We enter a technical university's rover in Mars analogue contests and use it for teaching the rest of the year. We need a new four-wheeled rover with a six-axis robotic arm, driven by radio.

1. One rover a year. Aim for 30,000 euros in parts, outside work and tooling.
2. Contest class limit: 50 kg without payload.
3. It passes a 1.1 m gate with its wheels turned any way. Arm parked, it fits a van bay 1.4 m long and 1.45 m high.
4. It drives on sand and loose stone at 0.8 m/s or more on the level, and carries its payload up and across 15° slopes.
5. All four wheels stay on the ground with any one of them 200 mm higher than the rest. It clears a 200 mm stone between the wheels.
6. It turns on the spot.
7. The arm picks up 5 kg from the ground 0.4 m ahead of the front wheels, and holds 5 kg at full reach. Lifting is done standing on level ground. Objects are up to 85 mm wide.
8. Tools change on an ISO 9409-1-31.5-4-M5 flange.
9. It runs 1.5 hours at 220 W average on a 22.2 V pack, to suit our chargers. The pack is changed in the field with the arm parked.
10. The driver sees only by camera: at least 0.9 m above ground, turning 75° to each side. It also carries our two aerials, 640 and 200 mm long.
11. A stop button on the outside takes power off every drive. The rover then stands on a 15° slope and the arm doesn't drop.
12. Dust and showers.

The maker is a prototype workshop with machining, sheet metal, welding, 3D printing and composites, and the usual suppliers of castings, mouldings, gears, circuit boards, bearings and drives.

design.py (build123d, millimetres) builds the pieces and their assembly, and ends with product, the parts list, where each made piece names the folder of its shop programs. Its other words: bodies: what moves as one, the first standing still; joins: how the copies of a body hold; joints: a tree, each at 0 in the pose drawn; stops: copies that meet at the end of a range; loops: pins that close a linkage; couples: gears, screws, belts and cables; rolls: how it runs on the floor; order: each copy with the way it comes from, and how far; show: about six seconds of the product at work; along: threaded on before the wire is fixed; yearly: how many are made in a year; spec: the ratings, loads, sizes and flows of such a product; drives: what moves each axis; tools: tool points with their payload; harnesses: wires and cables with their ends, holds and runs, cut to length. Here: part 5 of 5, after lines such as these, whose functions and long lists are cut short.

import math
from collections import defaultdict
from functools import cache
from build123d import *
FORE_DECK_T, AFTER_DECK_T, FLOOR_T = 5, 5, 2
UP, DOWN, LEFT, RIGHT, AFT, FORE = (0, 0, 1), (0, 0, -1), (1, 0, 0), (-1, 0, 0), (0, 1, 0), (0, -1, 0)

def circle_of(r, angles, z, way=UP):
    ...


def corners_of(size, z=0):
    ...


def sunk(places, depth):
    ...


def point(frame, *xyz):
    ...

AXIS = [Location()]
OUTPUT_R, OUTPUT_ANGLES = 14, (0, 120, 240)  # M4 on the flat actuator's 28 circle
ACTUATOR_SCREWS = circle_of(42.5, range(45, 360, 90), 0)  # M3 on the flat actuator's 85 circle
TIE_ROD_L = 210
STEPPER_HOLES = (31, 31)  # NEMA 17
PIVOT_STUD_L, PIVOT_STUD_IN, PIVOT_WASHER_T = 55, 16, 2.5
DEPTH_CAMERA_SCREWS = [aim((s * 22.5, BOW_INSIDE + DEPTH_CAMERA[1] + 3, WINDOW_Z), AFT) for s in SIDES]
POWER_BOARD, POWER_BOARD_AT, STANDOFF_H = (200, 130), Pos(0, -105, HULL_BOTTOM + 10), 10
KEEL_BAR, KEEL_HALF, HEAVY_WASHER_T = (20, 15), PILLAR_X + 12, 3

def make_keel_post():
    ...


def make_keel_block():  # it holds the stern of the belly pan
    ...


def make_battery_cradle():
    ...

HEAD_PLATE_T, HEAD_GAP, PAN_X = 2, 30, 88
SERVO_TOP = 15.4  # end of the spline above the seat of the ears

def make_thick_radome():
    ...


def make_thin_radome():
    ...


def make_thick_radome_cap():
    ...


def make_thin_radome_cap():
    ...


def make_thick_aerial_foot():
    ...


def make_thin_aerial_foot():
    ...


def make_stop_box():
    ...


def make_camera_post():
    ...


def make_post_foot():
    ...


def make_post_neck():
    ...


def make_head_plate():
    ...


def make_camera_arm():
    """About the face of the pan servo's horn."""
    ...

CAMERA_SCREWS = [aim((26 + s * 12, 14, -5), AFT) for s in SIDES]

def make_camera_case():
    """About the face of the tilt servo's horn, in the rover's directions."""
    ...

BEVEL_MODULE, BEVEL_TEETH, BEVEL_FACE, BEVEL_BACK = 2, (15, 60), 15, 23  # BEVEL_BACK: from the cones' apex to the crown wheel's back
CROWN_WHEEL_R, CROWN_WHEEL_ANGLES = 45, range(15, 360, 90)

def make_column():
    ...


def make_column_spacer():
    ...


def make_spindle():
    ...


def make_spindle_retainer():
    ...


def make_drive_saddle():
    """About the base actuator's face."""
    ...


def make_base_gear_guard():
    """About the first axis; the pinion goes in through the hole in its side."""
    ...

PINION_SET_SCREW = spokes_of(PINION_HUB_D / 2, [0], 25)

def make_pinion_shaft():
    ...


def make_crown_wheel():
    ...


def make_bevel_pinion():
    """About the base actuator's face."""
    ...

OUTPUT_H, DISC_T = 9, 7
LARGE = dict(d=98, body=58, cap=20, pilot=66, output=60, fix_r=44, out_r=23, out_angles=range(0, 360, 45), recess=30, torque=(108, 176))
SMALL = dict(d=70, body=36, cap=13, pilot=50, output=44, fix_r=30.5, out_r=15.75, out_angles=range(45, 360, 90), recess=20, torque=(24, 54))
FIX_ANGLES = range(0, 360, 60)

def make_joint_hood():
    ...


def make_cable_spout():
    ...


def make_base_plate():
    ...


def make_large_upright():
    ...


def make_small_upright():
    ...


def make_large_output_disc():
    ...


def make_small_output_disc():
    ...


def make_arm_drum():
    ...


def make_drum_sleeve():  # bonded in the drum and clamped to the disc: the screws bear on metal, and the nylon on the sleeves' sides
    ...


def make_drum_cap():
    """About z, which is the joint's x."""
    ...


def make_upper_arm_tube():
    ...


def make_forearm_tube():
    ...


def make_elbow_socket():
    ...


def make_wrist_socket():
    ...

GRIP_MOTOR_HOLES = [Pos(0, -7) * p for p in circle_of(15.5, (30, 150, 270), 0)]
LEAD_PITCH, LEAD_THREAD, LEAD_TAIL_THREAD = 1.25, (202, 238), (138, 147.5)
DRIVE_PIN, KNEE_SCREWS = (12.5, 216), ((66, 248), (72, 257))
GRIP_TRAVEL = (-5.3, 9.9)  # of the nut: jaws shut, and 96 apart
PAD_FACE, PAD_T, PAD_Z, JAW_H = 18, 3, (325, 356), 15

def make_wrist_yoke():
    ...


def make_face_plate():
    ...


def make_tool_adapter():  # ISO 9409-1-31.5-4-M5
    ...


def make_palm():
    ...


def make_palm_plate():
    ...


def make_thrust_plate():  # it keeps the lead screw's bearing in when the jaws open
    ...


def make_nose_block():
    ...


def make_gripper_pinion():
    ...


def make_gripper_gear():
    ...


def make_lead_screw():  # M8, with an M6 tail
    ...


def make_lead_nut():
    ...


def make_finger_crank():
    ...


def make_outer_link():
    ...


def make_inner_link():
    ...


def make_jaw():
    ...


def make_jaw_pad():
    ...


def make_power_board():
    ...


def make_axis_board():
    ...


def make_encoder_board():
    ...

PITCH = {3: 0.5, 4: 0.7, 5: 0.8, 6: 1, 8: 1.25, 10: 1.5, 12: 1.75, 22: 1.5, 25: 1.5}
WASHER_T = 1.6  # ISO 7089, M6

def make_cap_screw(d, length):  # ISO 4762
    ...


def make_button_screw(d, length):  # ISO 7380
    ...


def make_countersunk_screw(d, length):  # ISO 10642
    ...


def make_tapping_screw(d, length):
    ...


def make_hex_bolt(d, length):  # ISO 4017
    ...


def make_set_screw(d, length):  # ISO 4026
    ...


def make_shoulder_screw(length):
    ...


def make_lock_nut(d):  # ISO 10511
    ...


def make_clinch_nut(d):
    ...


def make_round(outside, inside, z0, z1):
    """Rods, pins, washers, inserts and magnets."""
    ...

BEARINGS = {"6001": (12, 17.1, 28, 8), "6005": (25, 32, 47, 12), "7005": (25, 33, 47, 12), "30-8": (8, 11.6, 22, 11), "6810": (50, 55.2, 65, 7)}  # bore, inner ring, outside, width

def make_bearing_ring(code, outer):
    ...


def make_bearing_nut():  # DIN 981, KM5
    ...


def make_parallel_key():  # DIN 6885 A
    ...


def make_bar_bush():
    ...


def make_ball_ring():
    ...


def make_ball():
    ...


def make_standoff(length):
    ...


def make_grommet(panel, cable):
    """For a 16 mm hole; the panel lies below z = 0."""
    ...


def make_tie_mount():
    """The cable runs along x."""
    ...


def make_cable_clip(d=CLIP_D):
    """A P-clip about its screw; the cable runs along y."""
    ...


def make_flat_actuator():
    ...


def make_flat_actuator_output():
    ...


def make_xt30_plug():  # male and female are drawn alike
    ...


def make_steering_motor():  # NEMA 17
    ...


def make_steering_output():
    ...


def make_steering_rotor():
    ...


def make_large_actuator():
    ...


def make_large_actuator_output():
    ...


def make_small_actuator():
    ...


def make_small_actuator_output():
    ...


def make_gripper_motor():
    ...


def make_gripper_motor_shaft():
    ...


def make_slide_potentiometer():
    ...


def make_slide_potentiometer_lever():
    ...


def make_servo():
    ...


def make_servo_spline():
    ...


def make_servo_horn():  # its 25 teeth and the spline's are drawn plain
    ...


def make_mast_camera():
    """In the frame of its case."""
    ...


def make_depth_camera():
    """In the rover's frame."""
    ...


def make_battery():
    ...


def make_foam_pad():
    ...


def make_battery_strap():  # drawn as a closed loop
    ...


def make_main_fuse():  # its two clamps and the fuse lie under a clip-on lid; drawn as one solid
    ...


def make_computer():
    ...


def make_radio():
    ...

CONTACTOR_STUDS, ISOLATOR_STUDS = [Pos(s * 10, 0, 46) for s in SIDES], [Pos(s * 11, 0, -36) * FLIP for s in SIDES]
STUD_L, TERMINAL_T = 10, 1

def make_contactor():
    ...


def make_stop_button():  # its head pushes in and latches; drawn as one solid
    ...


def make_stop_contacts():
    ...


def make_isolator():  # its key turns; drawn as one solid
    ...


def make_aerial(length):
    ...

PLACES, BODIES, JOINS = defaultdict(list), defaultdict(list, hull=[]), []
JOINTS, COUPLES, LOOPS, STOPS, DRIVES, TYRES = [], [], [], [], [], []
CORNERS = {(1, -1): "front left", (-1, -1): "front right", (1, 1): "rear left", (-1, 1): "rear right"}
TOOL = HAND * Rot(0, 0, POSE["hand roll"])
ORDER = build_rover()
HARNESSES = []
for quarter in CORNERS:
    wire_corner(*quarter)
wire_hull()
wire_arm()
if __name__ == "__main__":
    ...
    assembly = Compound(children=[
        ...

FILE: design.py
        *[at * make_keel_post() for at in PLACES["Keel post"]],  # Keel post
        *[at * make_keel_block() for at in PLACES["Keel block"]],  # Keel block
        *[at * make_battery_cradle() for at in PLACES["Battery cradle"]],  # Battery cradle
        *[at * make_thick_radome() for at in PLACES["Thick radome"]],  # Thick radome
        *[at * make_thin_radome() for at in PLACES["Thin radome"]],  # Thin radome
        *[at * make_thick_radome_cap() for at in PLACES["Thick radome cap"]],  # Thick radome cap
        *[at * make_thin_radome_cap() for at in PLACES["Thin radome cap"]],  # Thin radome cap
        *[at * make_thick_aerial_foot() for at in PLACES["Thick aerial foot"]],  # Thick aerial foot
        *[at * make_thin_aerial_foot() for at in PLACES["Thin aerial foot"]],  # Thin aerial foot
        *[at * make_stop_box() for at in PLACES["Stop box"]],  # Stop box
        *[at * make_camera_post() for at in PLACES["Camera post"]],  # Camera post
        *[at * make_post_foot() for at in PLACES["Post foot"]],  # Post foot
        *[at * make_post_neck() for at in PLACES["Post neck"]],  # Post neck
        *[at * make_head_plate() for at in PLACES["Head plate"]],  # Head plate
        *[at * make_camera_arm() for at in PLACES["Camera arm"]],  # Camera arm
        *[at * make_camera_case() for at in PLACES["Camera case"]],  # Camera case
        *[at * make_column() for at in PLACES["Column"]],  # Column
        *[at * make_column_spacer() for at in PLACES["Column spacer"]],  # Column spacer
        *[at * make_spindle() for at in PLACES["Spindle"]],  # Spindle
        *[at * make_spindle_retainer() for at in PLACES["Spindle retainer"]],  # Spindle retainer
        *[at * make_drive_saddle() for at in PLACES["Drive saddle"]],  # Drive saddle
        *[at * make_base_gear_guard() for at in PLACES["Base gear guard"]],  # Base gear guard
        *[at * make_pinion_shaft() for at in PLACES["Pinion shaft"]],  # Pinion shaft
        *[at * make_crown_wheel() for at in PLACES["Crown wheel"]],  # Crown wheel
        *[at * make_bevel_pinion() for at in PLACES["Bevel pinion"]],  # Bevel pinion
        *[at * make_joint_hood() for at in PLACES["Joint hood"]],  # Joint hood
        *[at * make_cable_spout() for at in PLACES["Cable spout"]],  # Cable spout
        *[at * make_base_plate() for at in PLACES["Base plate"]],  # Base plate
        *[at * make_large_upright() for at in PLACES["Large upright"]],  # Large upright
        *[at * make_small_upright() for at in PLACES["Small upright"]],  # Small upright
        *[at * make_large_output_disc() for at in PLACES["Large output disc"]],  # Large output disc
        *[at * make_small_output_disc() for at in PLACES["Small output disc"]],  # Small output disc
        *[at * make_arm_drum() for at in PLACES["Arm drum"]],  # Arm drum
        *[at * make_drum_sleeve() for at in PLACES["Drum sleeve"]],  # Drum sleeve
        *[at * make_drum_cap() for at in PLACES["Drum cap"]],  # Drum cap
        *[at * make_upper_arm_tube() for at in PLACES["Upper arm tube"]],  # Upper arm tube
        *[at * make_forearm_tube() for at in PLACES["Forearm tube"]],  # Forearm tube
        *[at * make_elbow_socket() for at in PLACES["Elbow socket"]],  # Elbow socket
        *[at * make_wrist_socket() for at in PLACES["Wrist socket"]],  # Wrist socket
        *[at * make_wrist_yoke() for at in PLACES["Wrist yoke"]],  # Wrist yoke
        *[at * make_face_plate() for at in PLACES["Face plate"]],  # Face plate
        *[at * make_tool_adapter() for at in PLACES["Tool adapter"]],  # Tool adapter
        *[at * make_palm() for at in PLACES["Palm"]],  # Palm
        *[at * make_palm_plate() for at in PLACES["Palm plate"]],  # Palm plate
        *[at * make_thrust_plate() for at in PLACES["Thrust plate"]],  # Thrust plate
        *[at * make_nose_block() for at in PLACES["Nose block"]],  # Nose block
        *[at * make_gripper_pinion() for at in PLACES["Gripper pinion"]],  # Gripper pinion
        *[at * make_gripper_gear() for at in PLACES["Gripper gear"]],  # Gripper gear
        *[at * make_lead_screw() for at in PLACES["Lead screw"]],  # Lead screw
        *[at * make_lead_nut() for at in PLACES["Lead nut"]],  # Lead nut
        *[at * make_finger_crank() for at in PLACES["Finger crank"]],  # Finger crank
        *[at * make_outer_link() for at in PLACES["Outer link"]],  # Outer link
        *[at * make_inner_link() for at in PLACES["Inner link"]],  # Inner link
        *[at * make_jaw() for at in PLACES["Jaw"]],  # Jaw
        *[at * make_jaw_pad() for at in PLACES["Jaw pad"]],  # Jaw pad
        *[at * make_power_board() for at in PLACES["Power board"]],  # Power board
        *[at * make_axis_board() for at in PLACES["Axis board"]],  # Axis board
        *[at * make_encoder_board() for at in PLACES["Encoder board"]],  # Encoder board
        *[at * make_cap_screw(3, 10) for at in PLACES["Cap screw M3x10, thread lock"]],  # Cap screw M3x10, thread lock
        *[at * make_cap_screw(3, 16) for at in PLACES["Cap screw M3x16, thread lock"]],  # Cap screw M3x16, thread lock
        *[at * make_cap_screw(4, 10) for at in PLACES["Cap screw M4x10, thread lock"]],  # Cap screw M4x10, thread lock
        *[at * make_cap_screw(4, 12) for at in PLACES["Cap screw M4x12, thread lock"]],  # Cap screw M4x12, thread lock
        *[at * make_cap_screw(4, 16) for at in PLACES["Cap screw M4x16, thread lock"]],  # Cap screw M4x16, thread lock
        *[at * make_cap_screw(4, 20) for at in PLACES["Cap screw M4x20, thread lock"]],  # Cap screw M4x20, thread lock
        *[at * make_cap_screw(4, 30) for at in PLACES["Cap screw M4x30"]],  # Cap screw M4x30
        *[at * make_cap_screw(5, 12) for at in PLACES["Cap screw M5x12, thread lock"]],  # Cap screw M5x12, thread lock
        *[at * make_cap_screw(5, 16) for at in PLACES["Cap screw M5x16, thread lock"]],  # Cap screw M5x16, thread lock
        *[at * make_cap_screw(5, 20) for at in PLACES["Cap screw M5x20"]],  # Cap screw M5x20
        *[at * make_cap_screw(5, 20) for at in PLACES["Cap screw M5x20, thread lock"]],  # Cap screw M5x20, thread lock
        *[at * make_cap_screw(5, 30) for at in PLACES["Cap screw M5x30, thread lock"]],  # Cap screw M5x30, thread lock
        *[at * make_cap_screw(5, 50) for at in PLACES["Cap screw M5x50, black"]],  # Cap screw M5x50, black
        *[at * make_cap_screw(5, 80) for at in PLACES["Cap screw M5x80"]],  # Cap screw M5x80
        *[at * make_cap_screw(6, 20) for at in PLACES["Cap screw M6x20"]],  # Cap screw M6x20
        *[at * make_cap_screw(6, 65) for at in PLACES["Cap screw M6x65"]],  # Cap screw M6x65
        *[at * make_cap_screw(6, 65) for at in PLACES["Cap screw M6x65, thread lock"]],  # Cap screw M6x65, thread lock
        *[at * make_button_screw(3, 6) for at in PLACES["Button screw M3x6, thread lock"]],  # Button screw M3x6, thread lock
        *[at * make_button_screw(3, 8) for at in PLACES["Button screw M3x8"]],  # Button screw M3x8
        *[at * make_button_screw(3, 10) for at in PLACES["Button screw M3x10"]],  # Button screw M3x10
        *[at * make_button_screw(3, 10) for at in PLACES["Button screw M3x10, thread lock"]],  # Button screw M3x10, thread lock
        *[at * make_button_screw(4, 8) for at in PLACES["Button screw M4x8"]],  # Button screw M4x8
        *[at * make_button_screw(4, 16) for at in PLACES["Button screw M4x16, thread lock"]],  # Button screw M4x16, thread lock
        *[at * make_button_screw(4, 40) for at in PLACES["Button screw M4x40"]],  # Button screw M4x40
        *[at * make_button_screw(5, 10) for at in PLACES["Button screw M5x10, thread lock"]],  # Button screw M5x10, thread lock
        *[at * make_button_screw(5, 12) for at in PLACES["Button screw M5x12, thread lock"]],  # Button screw M5x12, thread lock
        *[at * make_button_screw(5, 16) for at in PLACES["Button screw M5x16, black"]],  # Button screw M5x16, black
        *[at * make_button_screw(6, 25) for at in PLACES["Button screw M6x25, thread lock"]],  # Button screw M6x25, thread lock
        *[at * make_button_screw(6, 30) for at in PLACES["Button screw M6x30"]],  # Button screw M6x30
        *[at * make_button_screw(6, 45) for at in PLACES["Button screw M6x45, black"]],  # Button screw M6x45, black
        *[at * make_countersunk_screw(3, 10) for at in PLACES["Countersunk screw M3x10, thread lock"]],  # Countersunk screw M3x10, thread lock
        *[at * make_countersunk_screw(4, 10) for at in PLACES["Countersunk screw M4x10, black"]],  # Countersunk screw M4x10, black
        *[at * make_countersunk_screw(4, 12) for at in PLACES["Countersunk screw M4x12, thread lock"]],  # Countersunk screw M4x12, thread lock
        *[at * make_countersunk_screw(5, 12) for at in PLACES["Countersunk screw M5x12, black, thread lock"]],  # Countersunk screw M5x12, black, thread lock
        *[at * make_tapping_screw(2.2, 6.5) for at in PLACES["Tapping screw 2.2x6.5"]],  # Tapping screw 2.2x6.5
        *[at * make_tapping_screw(2.2, 16) for at in PLACES["Tapping screw 2.2x16"]],  # Tapping screw 2.2x16
        *[at * make_tapping_screw(2.9, 9.5) for at in PLACES["Tapping screw 2.9x9.5"]],  # Tapping screw 2.9x9.5
        *[at * make_tapping_screw(2.9, 16) for at in PLACES["Tapping screw 2.9x16"]],  # Tapping screw 2.9x16
        *[at * make_tapping_screw(3.5, 13) for at in PLACES["Tapping screw 3.5x13"]],  # Tapping screw 3.5x13
        *[at * make_tapping_screw(3.5, 16) for at in PLACES["Tapping screw 3.5x16"]],  # Tapping screw 3.5x16
        *[at * make_tapping_screw(4.2, 19) for at in PLACES["Tapping screw 4.2x19"]],  # Tapping screw 4.2x19
        *[at * make_hex_bolt(10, 55) for at in PLACES["Hex bolt M10x55"]],  # Hex bolt M10x55
        *[at * make_set_screw(3, 4) for at in PLACES["Set screw M3x4, thread lock"]],  # Set screw M3x4, thread lock
        *[at * make_set_screw(4, 5) for at in PLACES["Set screw M4x5, thread lock"]],  # Set screw M4x5, thread lock
        *[at * make_shoulder_screw(25) for at in PLACES["Shoulder screw 25"]],  # Shoulder screw 25
        *[at * make_shoulder_screw(35) for at in PLACES["Shoulder screw 35"]],  # Shoulder screw 35
        *[at * make_shoulder_screw(40) for at in PLACES["Shoulder screw 40"]],  # Shoulder screw 40
        *[at * make_lock_nut(3) for at in PLACES["Lock nut M3"]],  # Lock nut M3
        *[at * make_lock_nut(4) for at in PLACES["Lock nut M4"]],  # Lock nut M4
        *[at * make_lock_nut(5) for at in PLACES["Lock nut M5"]],  # Lock nut M5
        *[at * make_lock_nut(6) for at in PLACES["Lock nut M6"]],  # Lock nut M6
        *[at * make_lock_nut(10) for at in PLACES["Lock nut M10"]],  # Lock nut M10
        *[at * make_lock_nut(12) for at in PLACES["Lock nut M12"]],  # Lock nut M12
        *[at * make_clinch_nut(3) for at in PLACES["Clinch nut M3"]],  # Clinch nut M3
        *[at * make_clinch_nut(4) for at in PLACES["Clinch nut M4"]],  # Clinch nut M4
        *[at * make_round(6, 3.2, 0, STANDOFF_H) for at in PLACES["Board spacer"]],  # Board spacer
        *[at * make_round(4, 0, 0, 24) for at in PLACES["Drive pin"]],  # Drive pin
        *[at * make_round(5, 0, 0, 10) for at in PLACES["Locating pin"]],  # Locating pin
        *[at * make_round(14, 0, 0, 0.3) for at in PLACES["Vent membrane"]],  # Vent membrane
        *[at * make_round(6, 0, 0, 3) for at in PLACES["Encoder magnet"]],  # Encoder magnet
        *[at * make_round(6, 0, 0, 30) for at in PLACES["Home sensor"]],  # Home sensor
        *[at * make_round(6, 0, 0, 3) for at in PLACES["Magnet"]],  # Magnet
        *[at * make_round(29, 22, 0, 6) for at in PLACES["Panel nut"]],  # Panel nut
        *[at * make_round(5, 0, -TIE_ROD_L, 0) for at in PLACES["Tie rod"]],  # Tie rod
        *[at * make_round(12, 0, -PIVOT_STUD_L, 0) for at in PLACES["Pivot stud, thread lock"]],  # Pivot stud, thread lock
        *[at * make_round(5, 4, -6, 0) for at in PLACES["Insert M4x6"]],  # Insert M4x6
        *[at * make_round(5, 4, -8, 0) for at in PLACES["Insert M4x8"]],  # Insert M4x8
        *[at * make_round(6, 5, -7, 0) for at in PLACES["Insert M5x7"]],  # Insert M5x7
        *[at * make_round(12, 6.4, 0, WASHER_T) for at in PLACES["Washer M6"]],  # Washer M6
        *[at * make_round(17, 6.4, 0, HEAVY_WASHER_T) for at in PLACES["Heavy washer"]],  # Heavy washer
        *[at * make_round(24, 13, 0, PIVOT_WASHER_T) for at in PLACES["Washer M12"]],  # Washer M12
        *[at * make_bearing_ring("30-8", outer=False) for at in PLACES["Bearing 30-8 inner"]],  # Bearing 30-8 inner
        *[at * make_bearing_ring("30-8", outer=True) for at in PLACES["Bearing 30-8 outer"]],  # Bearing 30-8 outer
        *[at * make_bearing_ring("6001", outer=False) for at in PLACES["Bearing 6001 inner"]],  # Bearing 6001 inner
        *[at * make_bearing_ring("6001", outer=True) for at in PLACES["Bearing 6001 outer"]],  # Bearing 6001 outer
        *[at * make_bearing_ring("6005", outer=False) for at in PLACES["Bearing 6005 inner"]],  # Bearing 6005 inner
        *[at * make_bearing_ring("6005", outer=True) for at in PLACES["Bearing 6005 outer"]],  # Bearing 6005 outer
        *[at * make_bearing_ring("6810", outer=False) for at in PLACES["Bearing 6810 inner"]],  # Bearing 6810 inner
        *[at * make_bearing_ring("6810", outer=True) for at in PLACES["Bearing 6810 outer"]],  # Bearing 6810 outer
        *[at * make_bearing_ring("7005", outer=False) for at in PLACES["Bearing 7005 inner"]],  # Bearing 7005 inner
        *[at * make_bearing_ring("7005", outer=True) for at in PLACES["Bearing 7005 outer"]],  # Bearing 7005 outer
        *[at * make_bearing_nut() for at in PLACES["Bearing nut, thread lock"]],  # Bearing nut, thread lock
        *[at * make_parallel_key() for at in PLACES["Parallel key"]],  # Parallel key
        *[at * make_bar_bush() for at in PLACES["Bar bush"]],  # Bar bush
        *[at * make_ball_ring() for at in PLACES["Ball ring"]],  # Ball ring
        *[at * make_ball() for at in PLACES["Ball"]],  # Ball
        *[at * make_standoff(10) for at in PLACES["Standoff 10"]],  # Standoff 10
        *[at * make_standoff(30) for at in PLACES["Standoff 30"]],  # Standoff 30
        *[at * make_grommet(AFTER_DECK_T, 3) for at in PLACES["Aerial grommet"]],  # Aerial grommet
        *[at * make_grommet(FORE_DECK_T, 7) for at in PLACES["Thick grommet"]],  # Thick grommet
        *[at * make_grommet(AFTER_DECK_T, 6) for at in PLACES["Thin grommet"]],  # Thin grommet
        *[at * make_tie_mount() for at in PLACES["Tie mount"]],  # Tie mount
        *[at * make_cable_clip() for at in PLACES["Cable clip"]],  # Cable clip
        *[at * make_flat_actuator() for at in PLACES["Flat actuator"]],  # Flat actuator
        *[at * make_flat_actuator_output() for at in PLACES["Flat actuator output"]],  # Flat actuator output
        *[at * make_xt30_plug() for at in PLACES["XT30 plug"]],  # XT30 plug
        *[at * make_steering_motor() for at in PLACES["Steering motor"]],  # Steering motor
        *[at * make_steering_output() for at in PLACES["Steering output"]],  # Steering output
        *[at * make_steering_rotor() for at in PLACES["Steering rotor"]],  # Steering rotor
        *[at * make_large_actuator() for at in PLACES["Large actuator"]],  # Large actuator
        *[at * make_large_actuator_output() for at in PLACES["Large actuator output"]],  # Large actuator output
        *[at * make_small_actuator() for at in PLACES["Small actuator"]],  # Small actuator
        *[at * make_small_actuator_output() for at in PLACES["Small actuator output"]],  # Small actuator output
        *[at * make_gripper_motor() for at in PLACES["Gripper motor"]],  # Gripper motor
        *[at * make_gripper_motor_shaft() for at in PLACES["Gripper motor shaft"]],  # Gripper motor shaft
        *[at * make_slide_potentiometer() for at in PLACES["Slide potentiometer"]],  # Slide potentiometer
        *[at * make_slide_potentiometer_lever() for at in PLACES["Slide potentiometer lever"]],  # Slide potentiometer lever
        *[at * make_servo() for at in PLACES["Servo"]],  # Servo
        *[at * make_servo_spline() for at in PLACES["Servo spline"]],  # Servo spline
        *[at * make_servo_horn() for at in PLACES["Servo horn"]],  # Servo horn
        *[at * make_mast_camera() for at in PLACES["Mast camera"]],  # Mast camera
        *[at * make_depth_camera() for at in PLACES["Depth camera"]],  # Depth camera
        *[at * make_battery() for at in PLACES["Battery"]],  # Battery
        *[at * make_foam_pad() for at in PLACES["Foam pad"]],  # Foam pad
        *[at * make_battery_strap() for at in PLACES["Battery strap"]],  # Battery strap
        *[at * make_main_fuse() for at in PLACES["Main fuse"]],  # Main fuse
        *[at * make_computer() for at in PLACES["Computer"]],  # Computer
        *[at * make_radio() for at in PLACES["Radio"]],  # Radio
        *[at * make_contactor() for at in PLACES["Contactor"]],  # Contactor
        *[at * make_stop_button() for at in PLACES["Stop button"]],  # Stop button
        *[at * make_stop_contacts() for at in PLACES["Stop contacts"]],  # Stop contacts
        *[at * make_isolator() for at in PLACES["Isolator"]],  # Isolator
        *[at * make_aerial(640) for at in PLACES["Thick aerial"]],  # Thick aerial
        *[at * make_aerial(200) for at in PLACES["Thin aerial"]],  # Thin aerial
    ])


# ---------------------------------------------------------------- the product
BLACK, ORANGE, WHITE = "#1b1c1f plastic", "#ee6a1f plastic", "#dcdcd6 plastic"
ANODISED = "#17181a anodised aluminium"
ALLOY, STRONG_ALLOY, SHEET_ALLOY = "aluminium 6061-T6", "aluminium 7075-T6", "aluminium 5052-H32"
MADE = {
    ("TPU", "#c9b78f rubber"): ["Tyre segment"],
    ("PA12", BLACK): ["Rim", "Fork cheek", "Fork crown", "Steering block", "Hand wheel", "Hull quarter A", "Hull quarter B", "Pivot block", "Bow section", "Stern section",
                      "Stern sill", "Hatch frame", "Hatch lid", "Camera strap", "Keel block", "Battery cradle", "Thick aerial foot", "Thin aerial foot", "Post foot", "Post neck", "Camera case",
                      "Joint hood", "Cable spout", "Arm drum", "Drum cap", "Wrist yoke", "Palm", "Finger crank", "Outer link", "Inner link", "Jaw",
                      "Wheel gear guard", "Base gear guard"],
    ("PA12", ORANGE): ["Left link", "Right link", "Link cover", "Nose block", "Camera arm"],
    ("PETG", ORANGE): ["Bead ring"],
    ("PETG", WHITE): ["Thick radome cap", "Thin radome cap"],
    ("PETG", "#e3c126 plastic"): ["Stop box"],
    ("PVC", WHITE): ["Thick radome", "Thin radome"],
    ("ABS", "#101114 plastic"): ["Cover", "Belly pan"],
    ("rubber", "grey rubber"): ["Jaw pad"],
    ("rubber", "black rubber"): ["Buffer"],
    ("FR4", "green plastic"): ["Power board", "Axis board", "Encoder board"],
    (SHEET_ALLOY, ANODISED): ["Rocker plate", "Steering shell", "Head plate", "Bulkhead"],
    (ALLOY, ANODISED): ["Drive saddle", "Leg box", "Rocker hub", "Pivot cap", "Bar cheek", "Clevis ear", "Clevis beam", "Fore deck", "After deck", "Column", "Base plate",
                        "Large upright", "Small upright", "Large output disc", "Small output disc", "Upper arm tube", "Forearm tube", "Elbow socket", "Wrist socket", "Face plate"],
    (ALLOY, "aluminium"): ["Wheel hub", "Bearing cartridge", "Motor plate", "Rocker spacer", "Floor plate", "Deck pillar", "Camera post", "Column spacer", "Spindle retainer", "Tool adapter",
                           "Fork tube", "Keel bar", "Keel post", "Palm plate", "Thrust plate"],
    (STRONG_ALLOY, "aluminium"): ["Axle", "Kingpin", "Cross shaft", "Spindle", "Gripper gear", "Drum sleeve", "Fork sleeve"],
    (STRONG_ALLOY, ANODISED): ["Differential bar"],
    (STRONG_ALLOY, "#3d3b39 anodised aluminium"): ["Wheel gear"],
    ("alloy steel 42CrMo4", "#ee6a1f paint"): ["Pinion shaft"],
    ("steel C45", "zinc steel"): ["Wheel pinion"],
    ("stainless steel 303", "stainless steel"): ["Pivot sleeve", "Ball spacer", "Lead screw"],
    ("brass C360", "brass"): ["Gripper pinion", "Lead nut"],
}
STANDARDS = {"Cap screw": "ISO4762", "Button screw": "ISO7380", "Countersunk screw": "ISO10642", "Hex bolt": "ISO4017", "Set screw": "ISO4026",
             "Tapping screw": "TAPPING", "Lock nut": "ISO10511", "Clinch nut": "CLINCH", "Washer": "ISO7089", "Insert": "INSERT"}


def threads(places, d, depth, male=False):
    return [{"male": male, "d": d, "pitch": PITCH[d], "from": point(p), "to": point(p, 0, 0, -depth)} for p in places]


def bought(name, finish, grams, tapped=(), **more):
    return {"bought": name, "finish": finish, "grams": grams, **({"threads": tapped} if tapped else {}), **more}


FLAT_ACTUATOR = "flat brushless actuator 98 mm, 24 V, planetary gearbox 9:1, 9 N m, 18 N m peak, with spring-applied brake of 1 N m on the motor, encoder and CAN driver"
STEPPER = "NEMA 17 stepper 1.7 A with rear shaft, encoder and planetary gearbox 50:1, 10 N m, 20 N m peak"
JOINT_UNITS = {"Large": (LARGE, "joint actuator 98 mm, 24 V, strain wave size 25, 160:1, 108 N m, 176 N m peak, with cross roller bearing, brake, two encoders and CAN driver", 1570, 280),
               "Small": (SMALL, "joint actuator 70 mm, 24 V, strain wave size 17, 100:1, 24 N m, 54 N m peak, output with 5 H7 pin hole, with cross roller bearing, brake, two encoders and CAN driver", 520, 130)}
GEAR_MOTOR, SERVO = "DC gear motor 37 mm with offset shaft, 24 V, 300 rpm, 0.12 N m", "digital hobby servo 40 x 20, 5 V, 270 deg, 2 N m, with lead"
POTENTIOMETER = "dust-proof slide potentiometer, 20 mm travel, 1k linear, with lead"
STOP_BUTTON = "emergency stop switch 22 mm, latching mushroom head, with two NC contact blocks"
BALL_JOINT = "spherical plain bearing GEG6C, 6 x 16 x 9"
OTHER_BEARINGS = {"6810": ("thin section bearing 50 x 65 x 7, radial, 6.1 kN", 33, 18),
                  "7005": ("sealed angular contact ball bearing 7005-B, 25 x 47 x 12, 40 deg, ground for pairing, 9.3 kN static", 50, 26),
                  "30-8": ("sealed double row angular contact ball bearing 30/8, 8 x 22 x 11, static 2.6 kN radial and 3.4 kN axial", 14, 6)}

PIECES = {name: {"folder": name.lower().replace(" ", "_"), "material": material, "finish": finish} for (material, finish), names in MADE.items() for name in names}
PIECES["Lead screw"]["threads"] = threads([Pos(0, 0, LEAD_THREAD[1])], 8, LEAD_THREAD[1] - LEAD_THREAD[0], True) + threads([Pos(0, 0, LEAD_TAIL_THREAD[1])], 6, LEAD_TAIL_THREAD[1] - LEAD_TAIL_THREAD[0], True)
PIECES["Lead nut"]["threads"] = threads([Pos(0, 0, DRIVE_PIN[1] + 7)], 8, 14)
for name in PLACES:
    kind, _, size = name.split(",")[0].rpartition(" ")
    if kind in STANDARDS:
        PIECES[name] = {"bought": f"{STANDARDS[kind]} {size}", "finish": "brass" if kind == "Insert" else "blackened steel" if ", black" in name else "zinc steel"}
for code in BEARINGS:
    for k, ring in enumerate(("outer", "inner"), 1):
        PIECES[f"Bearing {code} {ring}"] = bought(OTHER_BEARINGS[code][0], "steel", OTHER_BEARINGS[code][k]) if code in OTHER_BEARINGS else {"bought": f"BEARING {code}"}
for title, (size, name, case, output) in JOINT_UNITS.items():
    PIECES[f"{title} actuator"] = bought(name, ANODISED, case, threads(circle_of(size["fix_r"], FIX_ANGLES, 0), 4, 9))
    PIECES[f"{title} actuator output"] = bought(name, "steel", output, threads(circle_of(size["out_r"], size["out_angles"], OUTPUT_H), 5, 11))
PIECES.update({f"Shoulder screw {n}": bought(f"shoulder screw 5 x {n}, M4, 12.9", "steel", round(2 + 0.154 * n, 1), threads([Pos(0, 0, -n)], 4, 7, True)) for n in (25, 35, 40)})
PIECES.update({f"Standoff {n}": bought(f"brass hexagon spacer M3 x {n}, tapped through", "brass", 0.17 * n, threads([Pos(0, 0, n)], 3, n)) for n in (STANDOFF_H, HEAD_GAP)})
PIECES.update({
    "Tie rod": {"bought": f"ROD M5x{TIE_ROD_L}"},
    "Pivot stud, thread lock": {"bought": f"ROD M12x{PIVOT_STUD_L}"},
    "Drive pin": {"bought": "ISO2338 4x24"},
    "Locating pin": {"bought": "ISO2338 5x10"},
    "Magnet": {"bought": "MAGNET 6x3"},
    "Encoder magnet": bought("neodymium disc magnet 6 x 3, magnetised across its diameter", "steel", 0.6),
    "Parallel key": bought("parallel key DIN6885 A 4 x 4 x 18, steel C45", "bright steel", 2.2, material="steel C45"),
    "Foam pad": bought("self-adhesive foam pad 40 x 18 x 8", "black foam", 0.7, material="foam"),
    "Sill seal": bought("self-adhesive EPDM foam tape 20 x 3, closed cell", "black foam", 3, material="foam"),
    "Hatch seal": bought("self-adhesive EPDM foam tape 9 x 3, closed cell", "black foam", 3, material="foam"),
    "Vent membrane": bought("self-adhesive waterproof vent membrane 14 mm", WHITE, 0.1),
    "Battery strap": bought("hook-and-loop strap 20 x 400", "black fabric", 6, material="webbing", flexible=True),
    "Bearing nut, thread lock": bought("slotted bearing nut DIN 981 KM5, M25 x 1.5", "steel", 28, threads([Pos(0, 0, 7)], 25, 7), material="steel C45"),
    "Heavy washer": bought("heavy washer DIN 7349, 6.4 x 17 x 3", "zinc steel", 4.6, material="mild steel S235"),
    "Bar bush": bought("flanged composite bush 15 x 17 x 12, flange 23", "steel", 5.9),
    "Ball ring": bought(BALL_JOINT, "steel", 3),
    "Ball": bought(BALL_JOINT, "steel", 6),
    "Home sensor": bought("Hall switch 6 x 30, 3 to 24 V, with lead", "steel", 5),
    "Cable clip": bought("nylon P-clip for a 6 mm cable, M5", BLACK, 1, material="PA6", flexible=True),
    "Tie mount": bought("self-adhesive cable tie mount 19 x 10", BLACK, 0.4, material="PA6"),
    "Board spacer": bought("nylon spacer 3.2 x 6 x 10", WHITE, 0.2, material="PA6"),
    "Thick grommet": bought("rubber grommet for a 16 mm hole, 5 mm panel, 7 mm bore", "black rubber", 3, material="rubber"),
    "Thin grommet": bought("rubber grommet for a 16 mm hole, 5 mm panel, 6 mm bore", "black rubber", 2.5, material="rubber"),
    "Aerial grommet": bought("rubber grommet for a 16 mm hole, 5 mm panel, 3 mm bore", "black rubber", 2.7, material="rubber"),
    "Flat actuator": bought(FLAT_ACTUATOR, ANODISED, 565, threads(ACTUATOR_SCREWS, 3, 7)),
    "Flat actuator output": bought(FLAT_ACTUATOR, "steel", 60, threads(circle_of(OUTPUT_R, OUTPUT_ANGLES, 1), 4, 7)),
    "XT30 plug": bought("XT30 plug", "#e6d21f plastic", 1.5, material="PA6"),
    "Steering motor": bought(STEPPER, "aluminium", 480, threads(corners_of(STEPPER_HOLES), 3, 7)),
    "Steering output": bought(STEPPER, "steel", 16),
    "Steering rotor": bought(STEPPER, "steel", 75),
    "Crown wheel": bought("straight bevel gear, module 2, 60 teeth, steel, bored 82 and tapped", "blackened steel", 350, threads(circle_of(CROWN_WHEEL_R, CROWN_WHEEL_ANGLES, BEVEL_BACK), 4, 7), material="steel C45"),
    "Bevel pinion": bought("straight bevel pinion, module 2, 15 teeth, steel, bore 12 with keyway and tapped hub", "blackened steel", 95, threads(PINION_SET_SCREW, 4, 4.7), material="steel C45"),
    "Gripper motor": bought(GEAR_MOTOR, "steel", 153, threads(GRIP_MOTOR_HOLES, 3, 3)),
    "Gripper motor shaft": bought(GEAR_MOTOR, "steel", 7),
    "Slide potentiometer": bought(POTENTIOMETER, BLACK, 3.5),
    "Slide potentiometer lever": bought(POTENTIOMETER, BLACK, 0.3),
    "Servo horn": bought("round aluminium servo horn 21 mm, 25-tooth spline", ANODISED, 2, material=ALLOY),
    "Servo": bought(SERVO, BLACK, 58),
    "Servo spline": bought(SERVO, "brass", 2, threads([Pos(0, 0, SERVO_TOP)], 3, 7)),
    "Mast camera": bought("USB camera 40 x 40, 5 V 1 W", BLACK, 45, threads(sunk(CAMERA_SCREWS, 3), 3, 6)),
    "Depth camera": bought("stereo depth camera 90 x 25 x 25 with inertial unit, USB-C, 5 V 3.5 W", "dark grey paint", 72, threads(sunk(DEPTH_CAMERA_SCREWS, 3), 3, 6)),
    "Battery": bought("lithium polymer pack 6S, 22.2 V, 16 Ah, with 80 A protection board, thermistor and XT90 socket", "#2a4f9a plastic", 1950),
    "Computer": bought("embedded computer with CAN, USB and Ethernet, 9 to 36 V, 25 W", ANODISED, 420),
    "Radio": bought("wireless LAN router with satellite receiver, 10 to 30 V, 8 W", "aluminium", 190),
    "Main fuse": bought("covered fuse holder with screw clamps and MIDI fuse 50 A, 32 V", BLACK, 55),
    "Contactor": bought("DC contactor 100 A, coil 24 V 3 W, M5 studs", BLACK, 130, threads(sunk(CONTACTOR_STUDS, -STUD_L), 5, STUD_L, True)),
    "Isolator": bought("battery isolator switch 100 A, 22 mm, M5 studs", BLACK, 70, threads([Pos(0, 0, 14)], 22, 14, True) + threads(sunk(ISOLATOR_STUDS, -STUD_L), 5, STUD_L, True)),
    "Panel nut": bought("panel nut M22 x 1.5", BLACK, 2, threads([Pos(0, 0, 6)], 22, 6)),
    "Stop button": bought(STOP_BUTTON, "#b8231c plastic", 35, threads(AXIS, 22, 13, True)),
    "Stop contacts": bought(STOP_BUTTON, BLACK, 25),
    "Thick aerial": bought("collinear aerial 2.4 GHz, 12 dBi, 640 mm, with coaxial lead", WHITE, 160),
    "Thin aerial": bought("helical satellite aerial, 200 mm, with coaxial lead", WHITE, 55),
})

ALL_STEERS = lambda angle: {f"{corner} steer": angle * sx * sy for (sx, sy), corner in CORNERS.items()}

product = {
    "name": "Silesian Phoenix rover with six-axis arm",
    "yearly": 1,
    "pieces": PIECES,
    "bodies": dict(BODIES),
    "joins": JOINS,
    "joints": JOINTS,
    "stops": STOPS,
    "loops": LOOPS,
    "couples": COUPLES,
    "drives": DRIVES,
    # The 5 kg is rated at full reach on level ground, standing still: a wheel lifts on a slope of 6 degrees. It lifts on 10 with the load within 0.8 m of the first axis,
    # on 17 with the empty arm stretched out, and on 20 with the load in the parked arm, as the rover carries it when it drives
    "tools": [{"on": "Palm-1", "at": point(TOOL, 0, 0, sum(PAD_Z) / 2), "payload_kg": 5}],
    "rolls": {"along": FORE, "wheels": TYRES},
    "harnesses": HARNESSES,
    "order": ORDER,
    "show": [
        {"move": {"roll": 500, "camera pan": -40, "camera tilt": 20}, "seconds": 1.5},
        {"move": {**ALL_STEERS(53), "base": -35, "grip": GRIP_TRAVEL[1], "camera pan": 0}, "seconds": 1.2},
        {"move": {**ALL_STEERS(0), "shoulder": 153, "elbow": -97, "wrist pitch": 16, "hand roll": 90, "camera tilt": 40}, "seconds": 2},
        {"move": {"grip": -2}, "seconds": 0.7},
        {"move": {"base": -70, "shoulder": 50, "elbow": -45, "forearm roll": 80, "wrist pitch": -60, "hand roll": 0, "camera tilt": 0}, "seconds": 1.8},
        {"move": {"roll": 0, "base": 0, "shoulder": 0, "elbow": 0, "forearm roll": 0, "wrist pitch": 0, "grip": 0}, "seconds": 1.6},
    ],
    "spec": {"grams": 48000, "volts": 22.2, "watts": 220, "run_hours": 1.5},
}
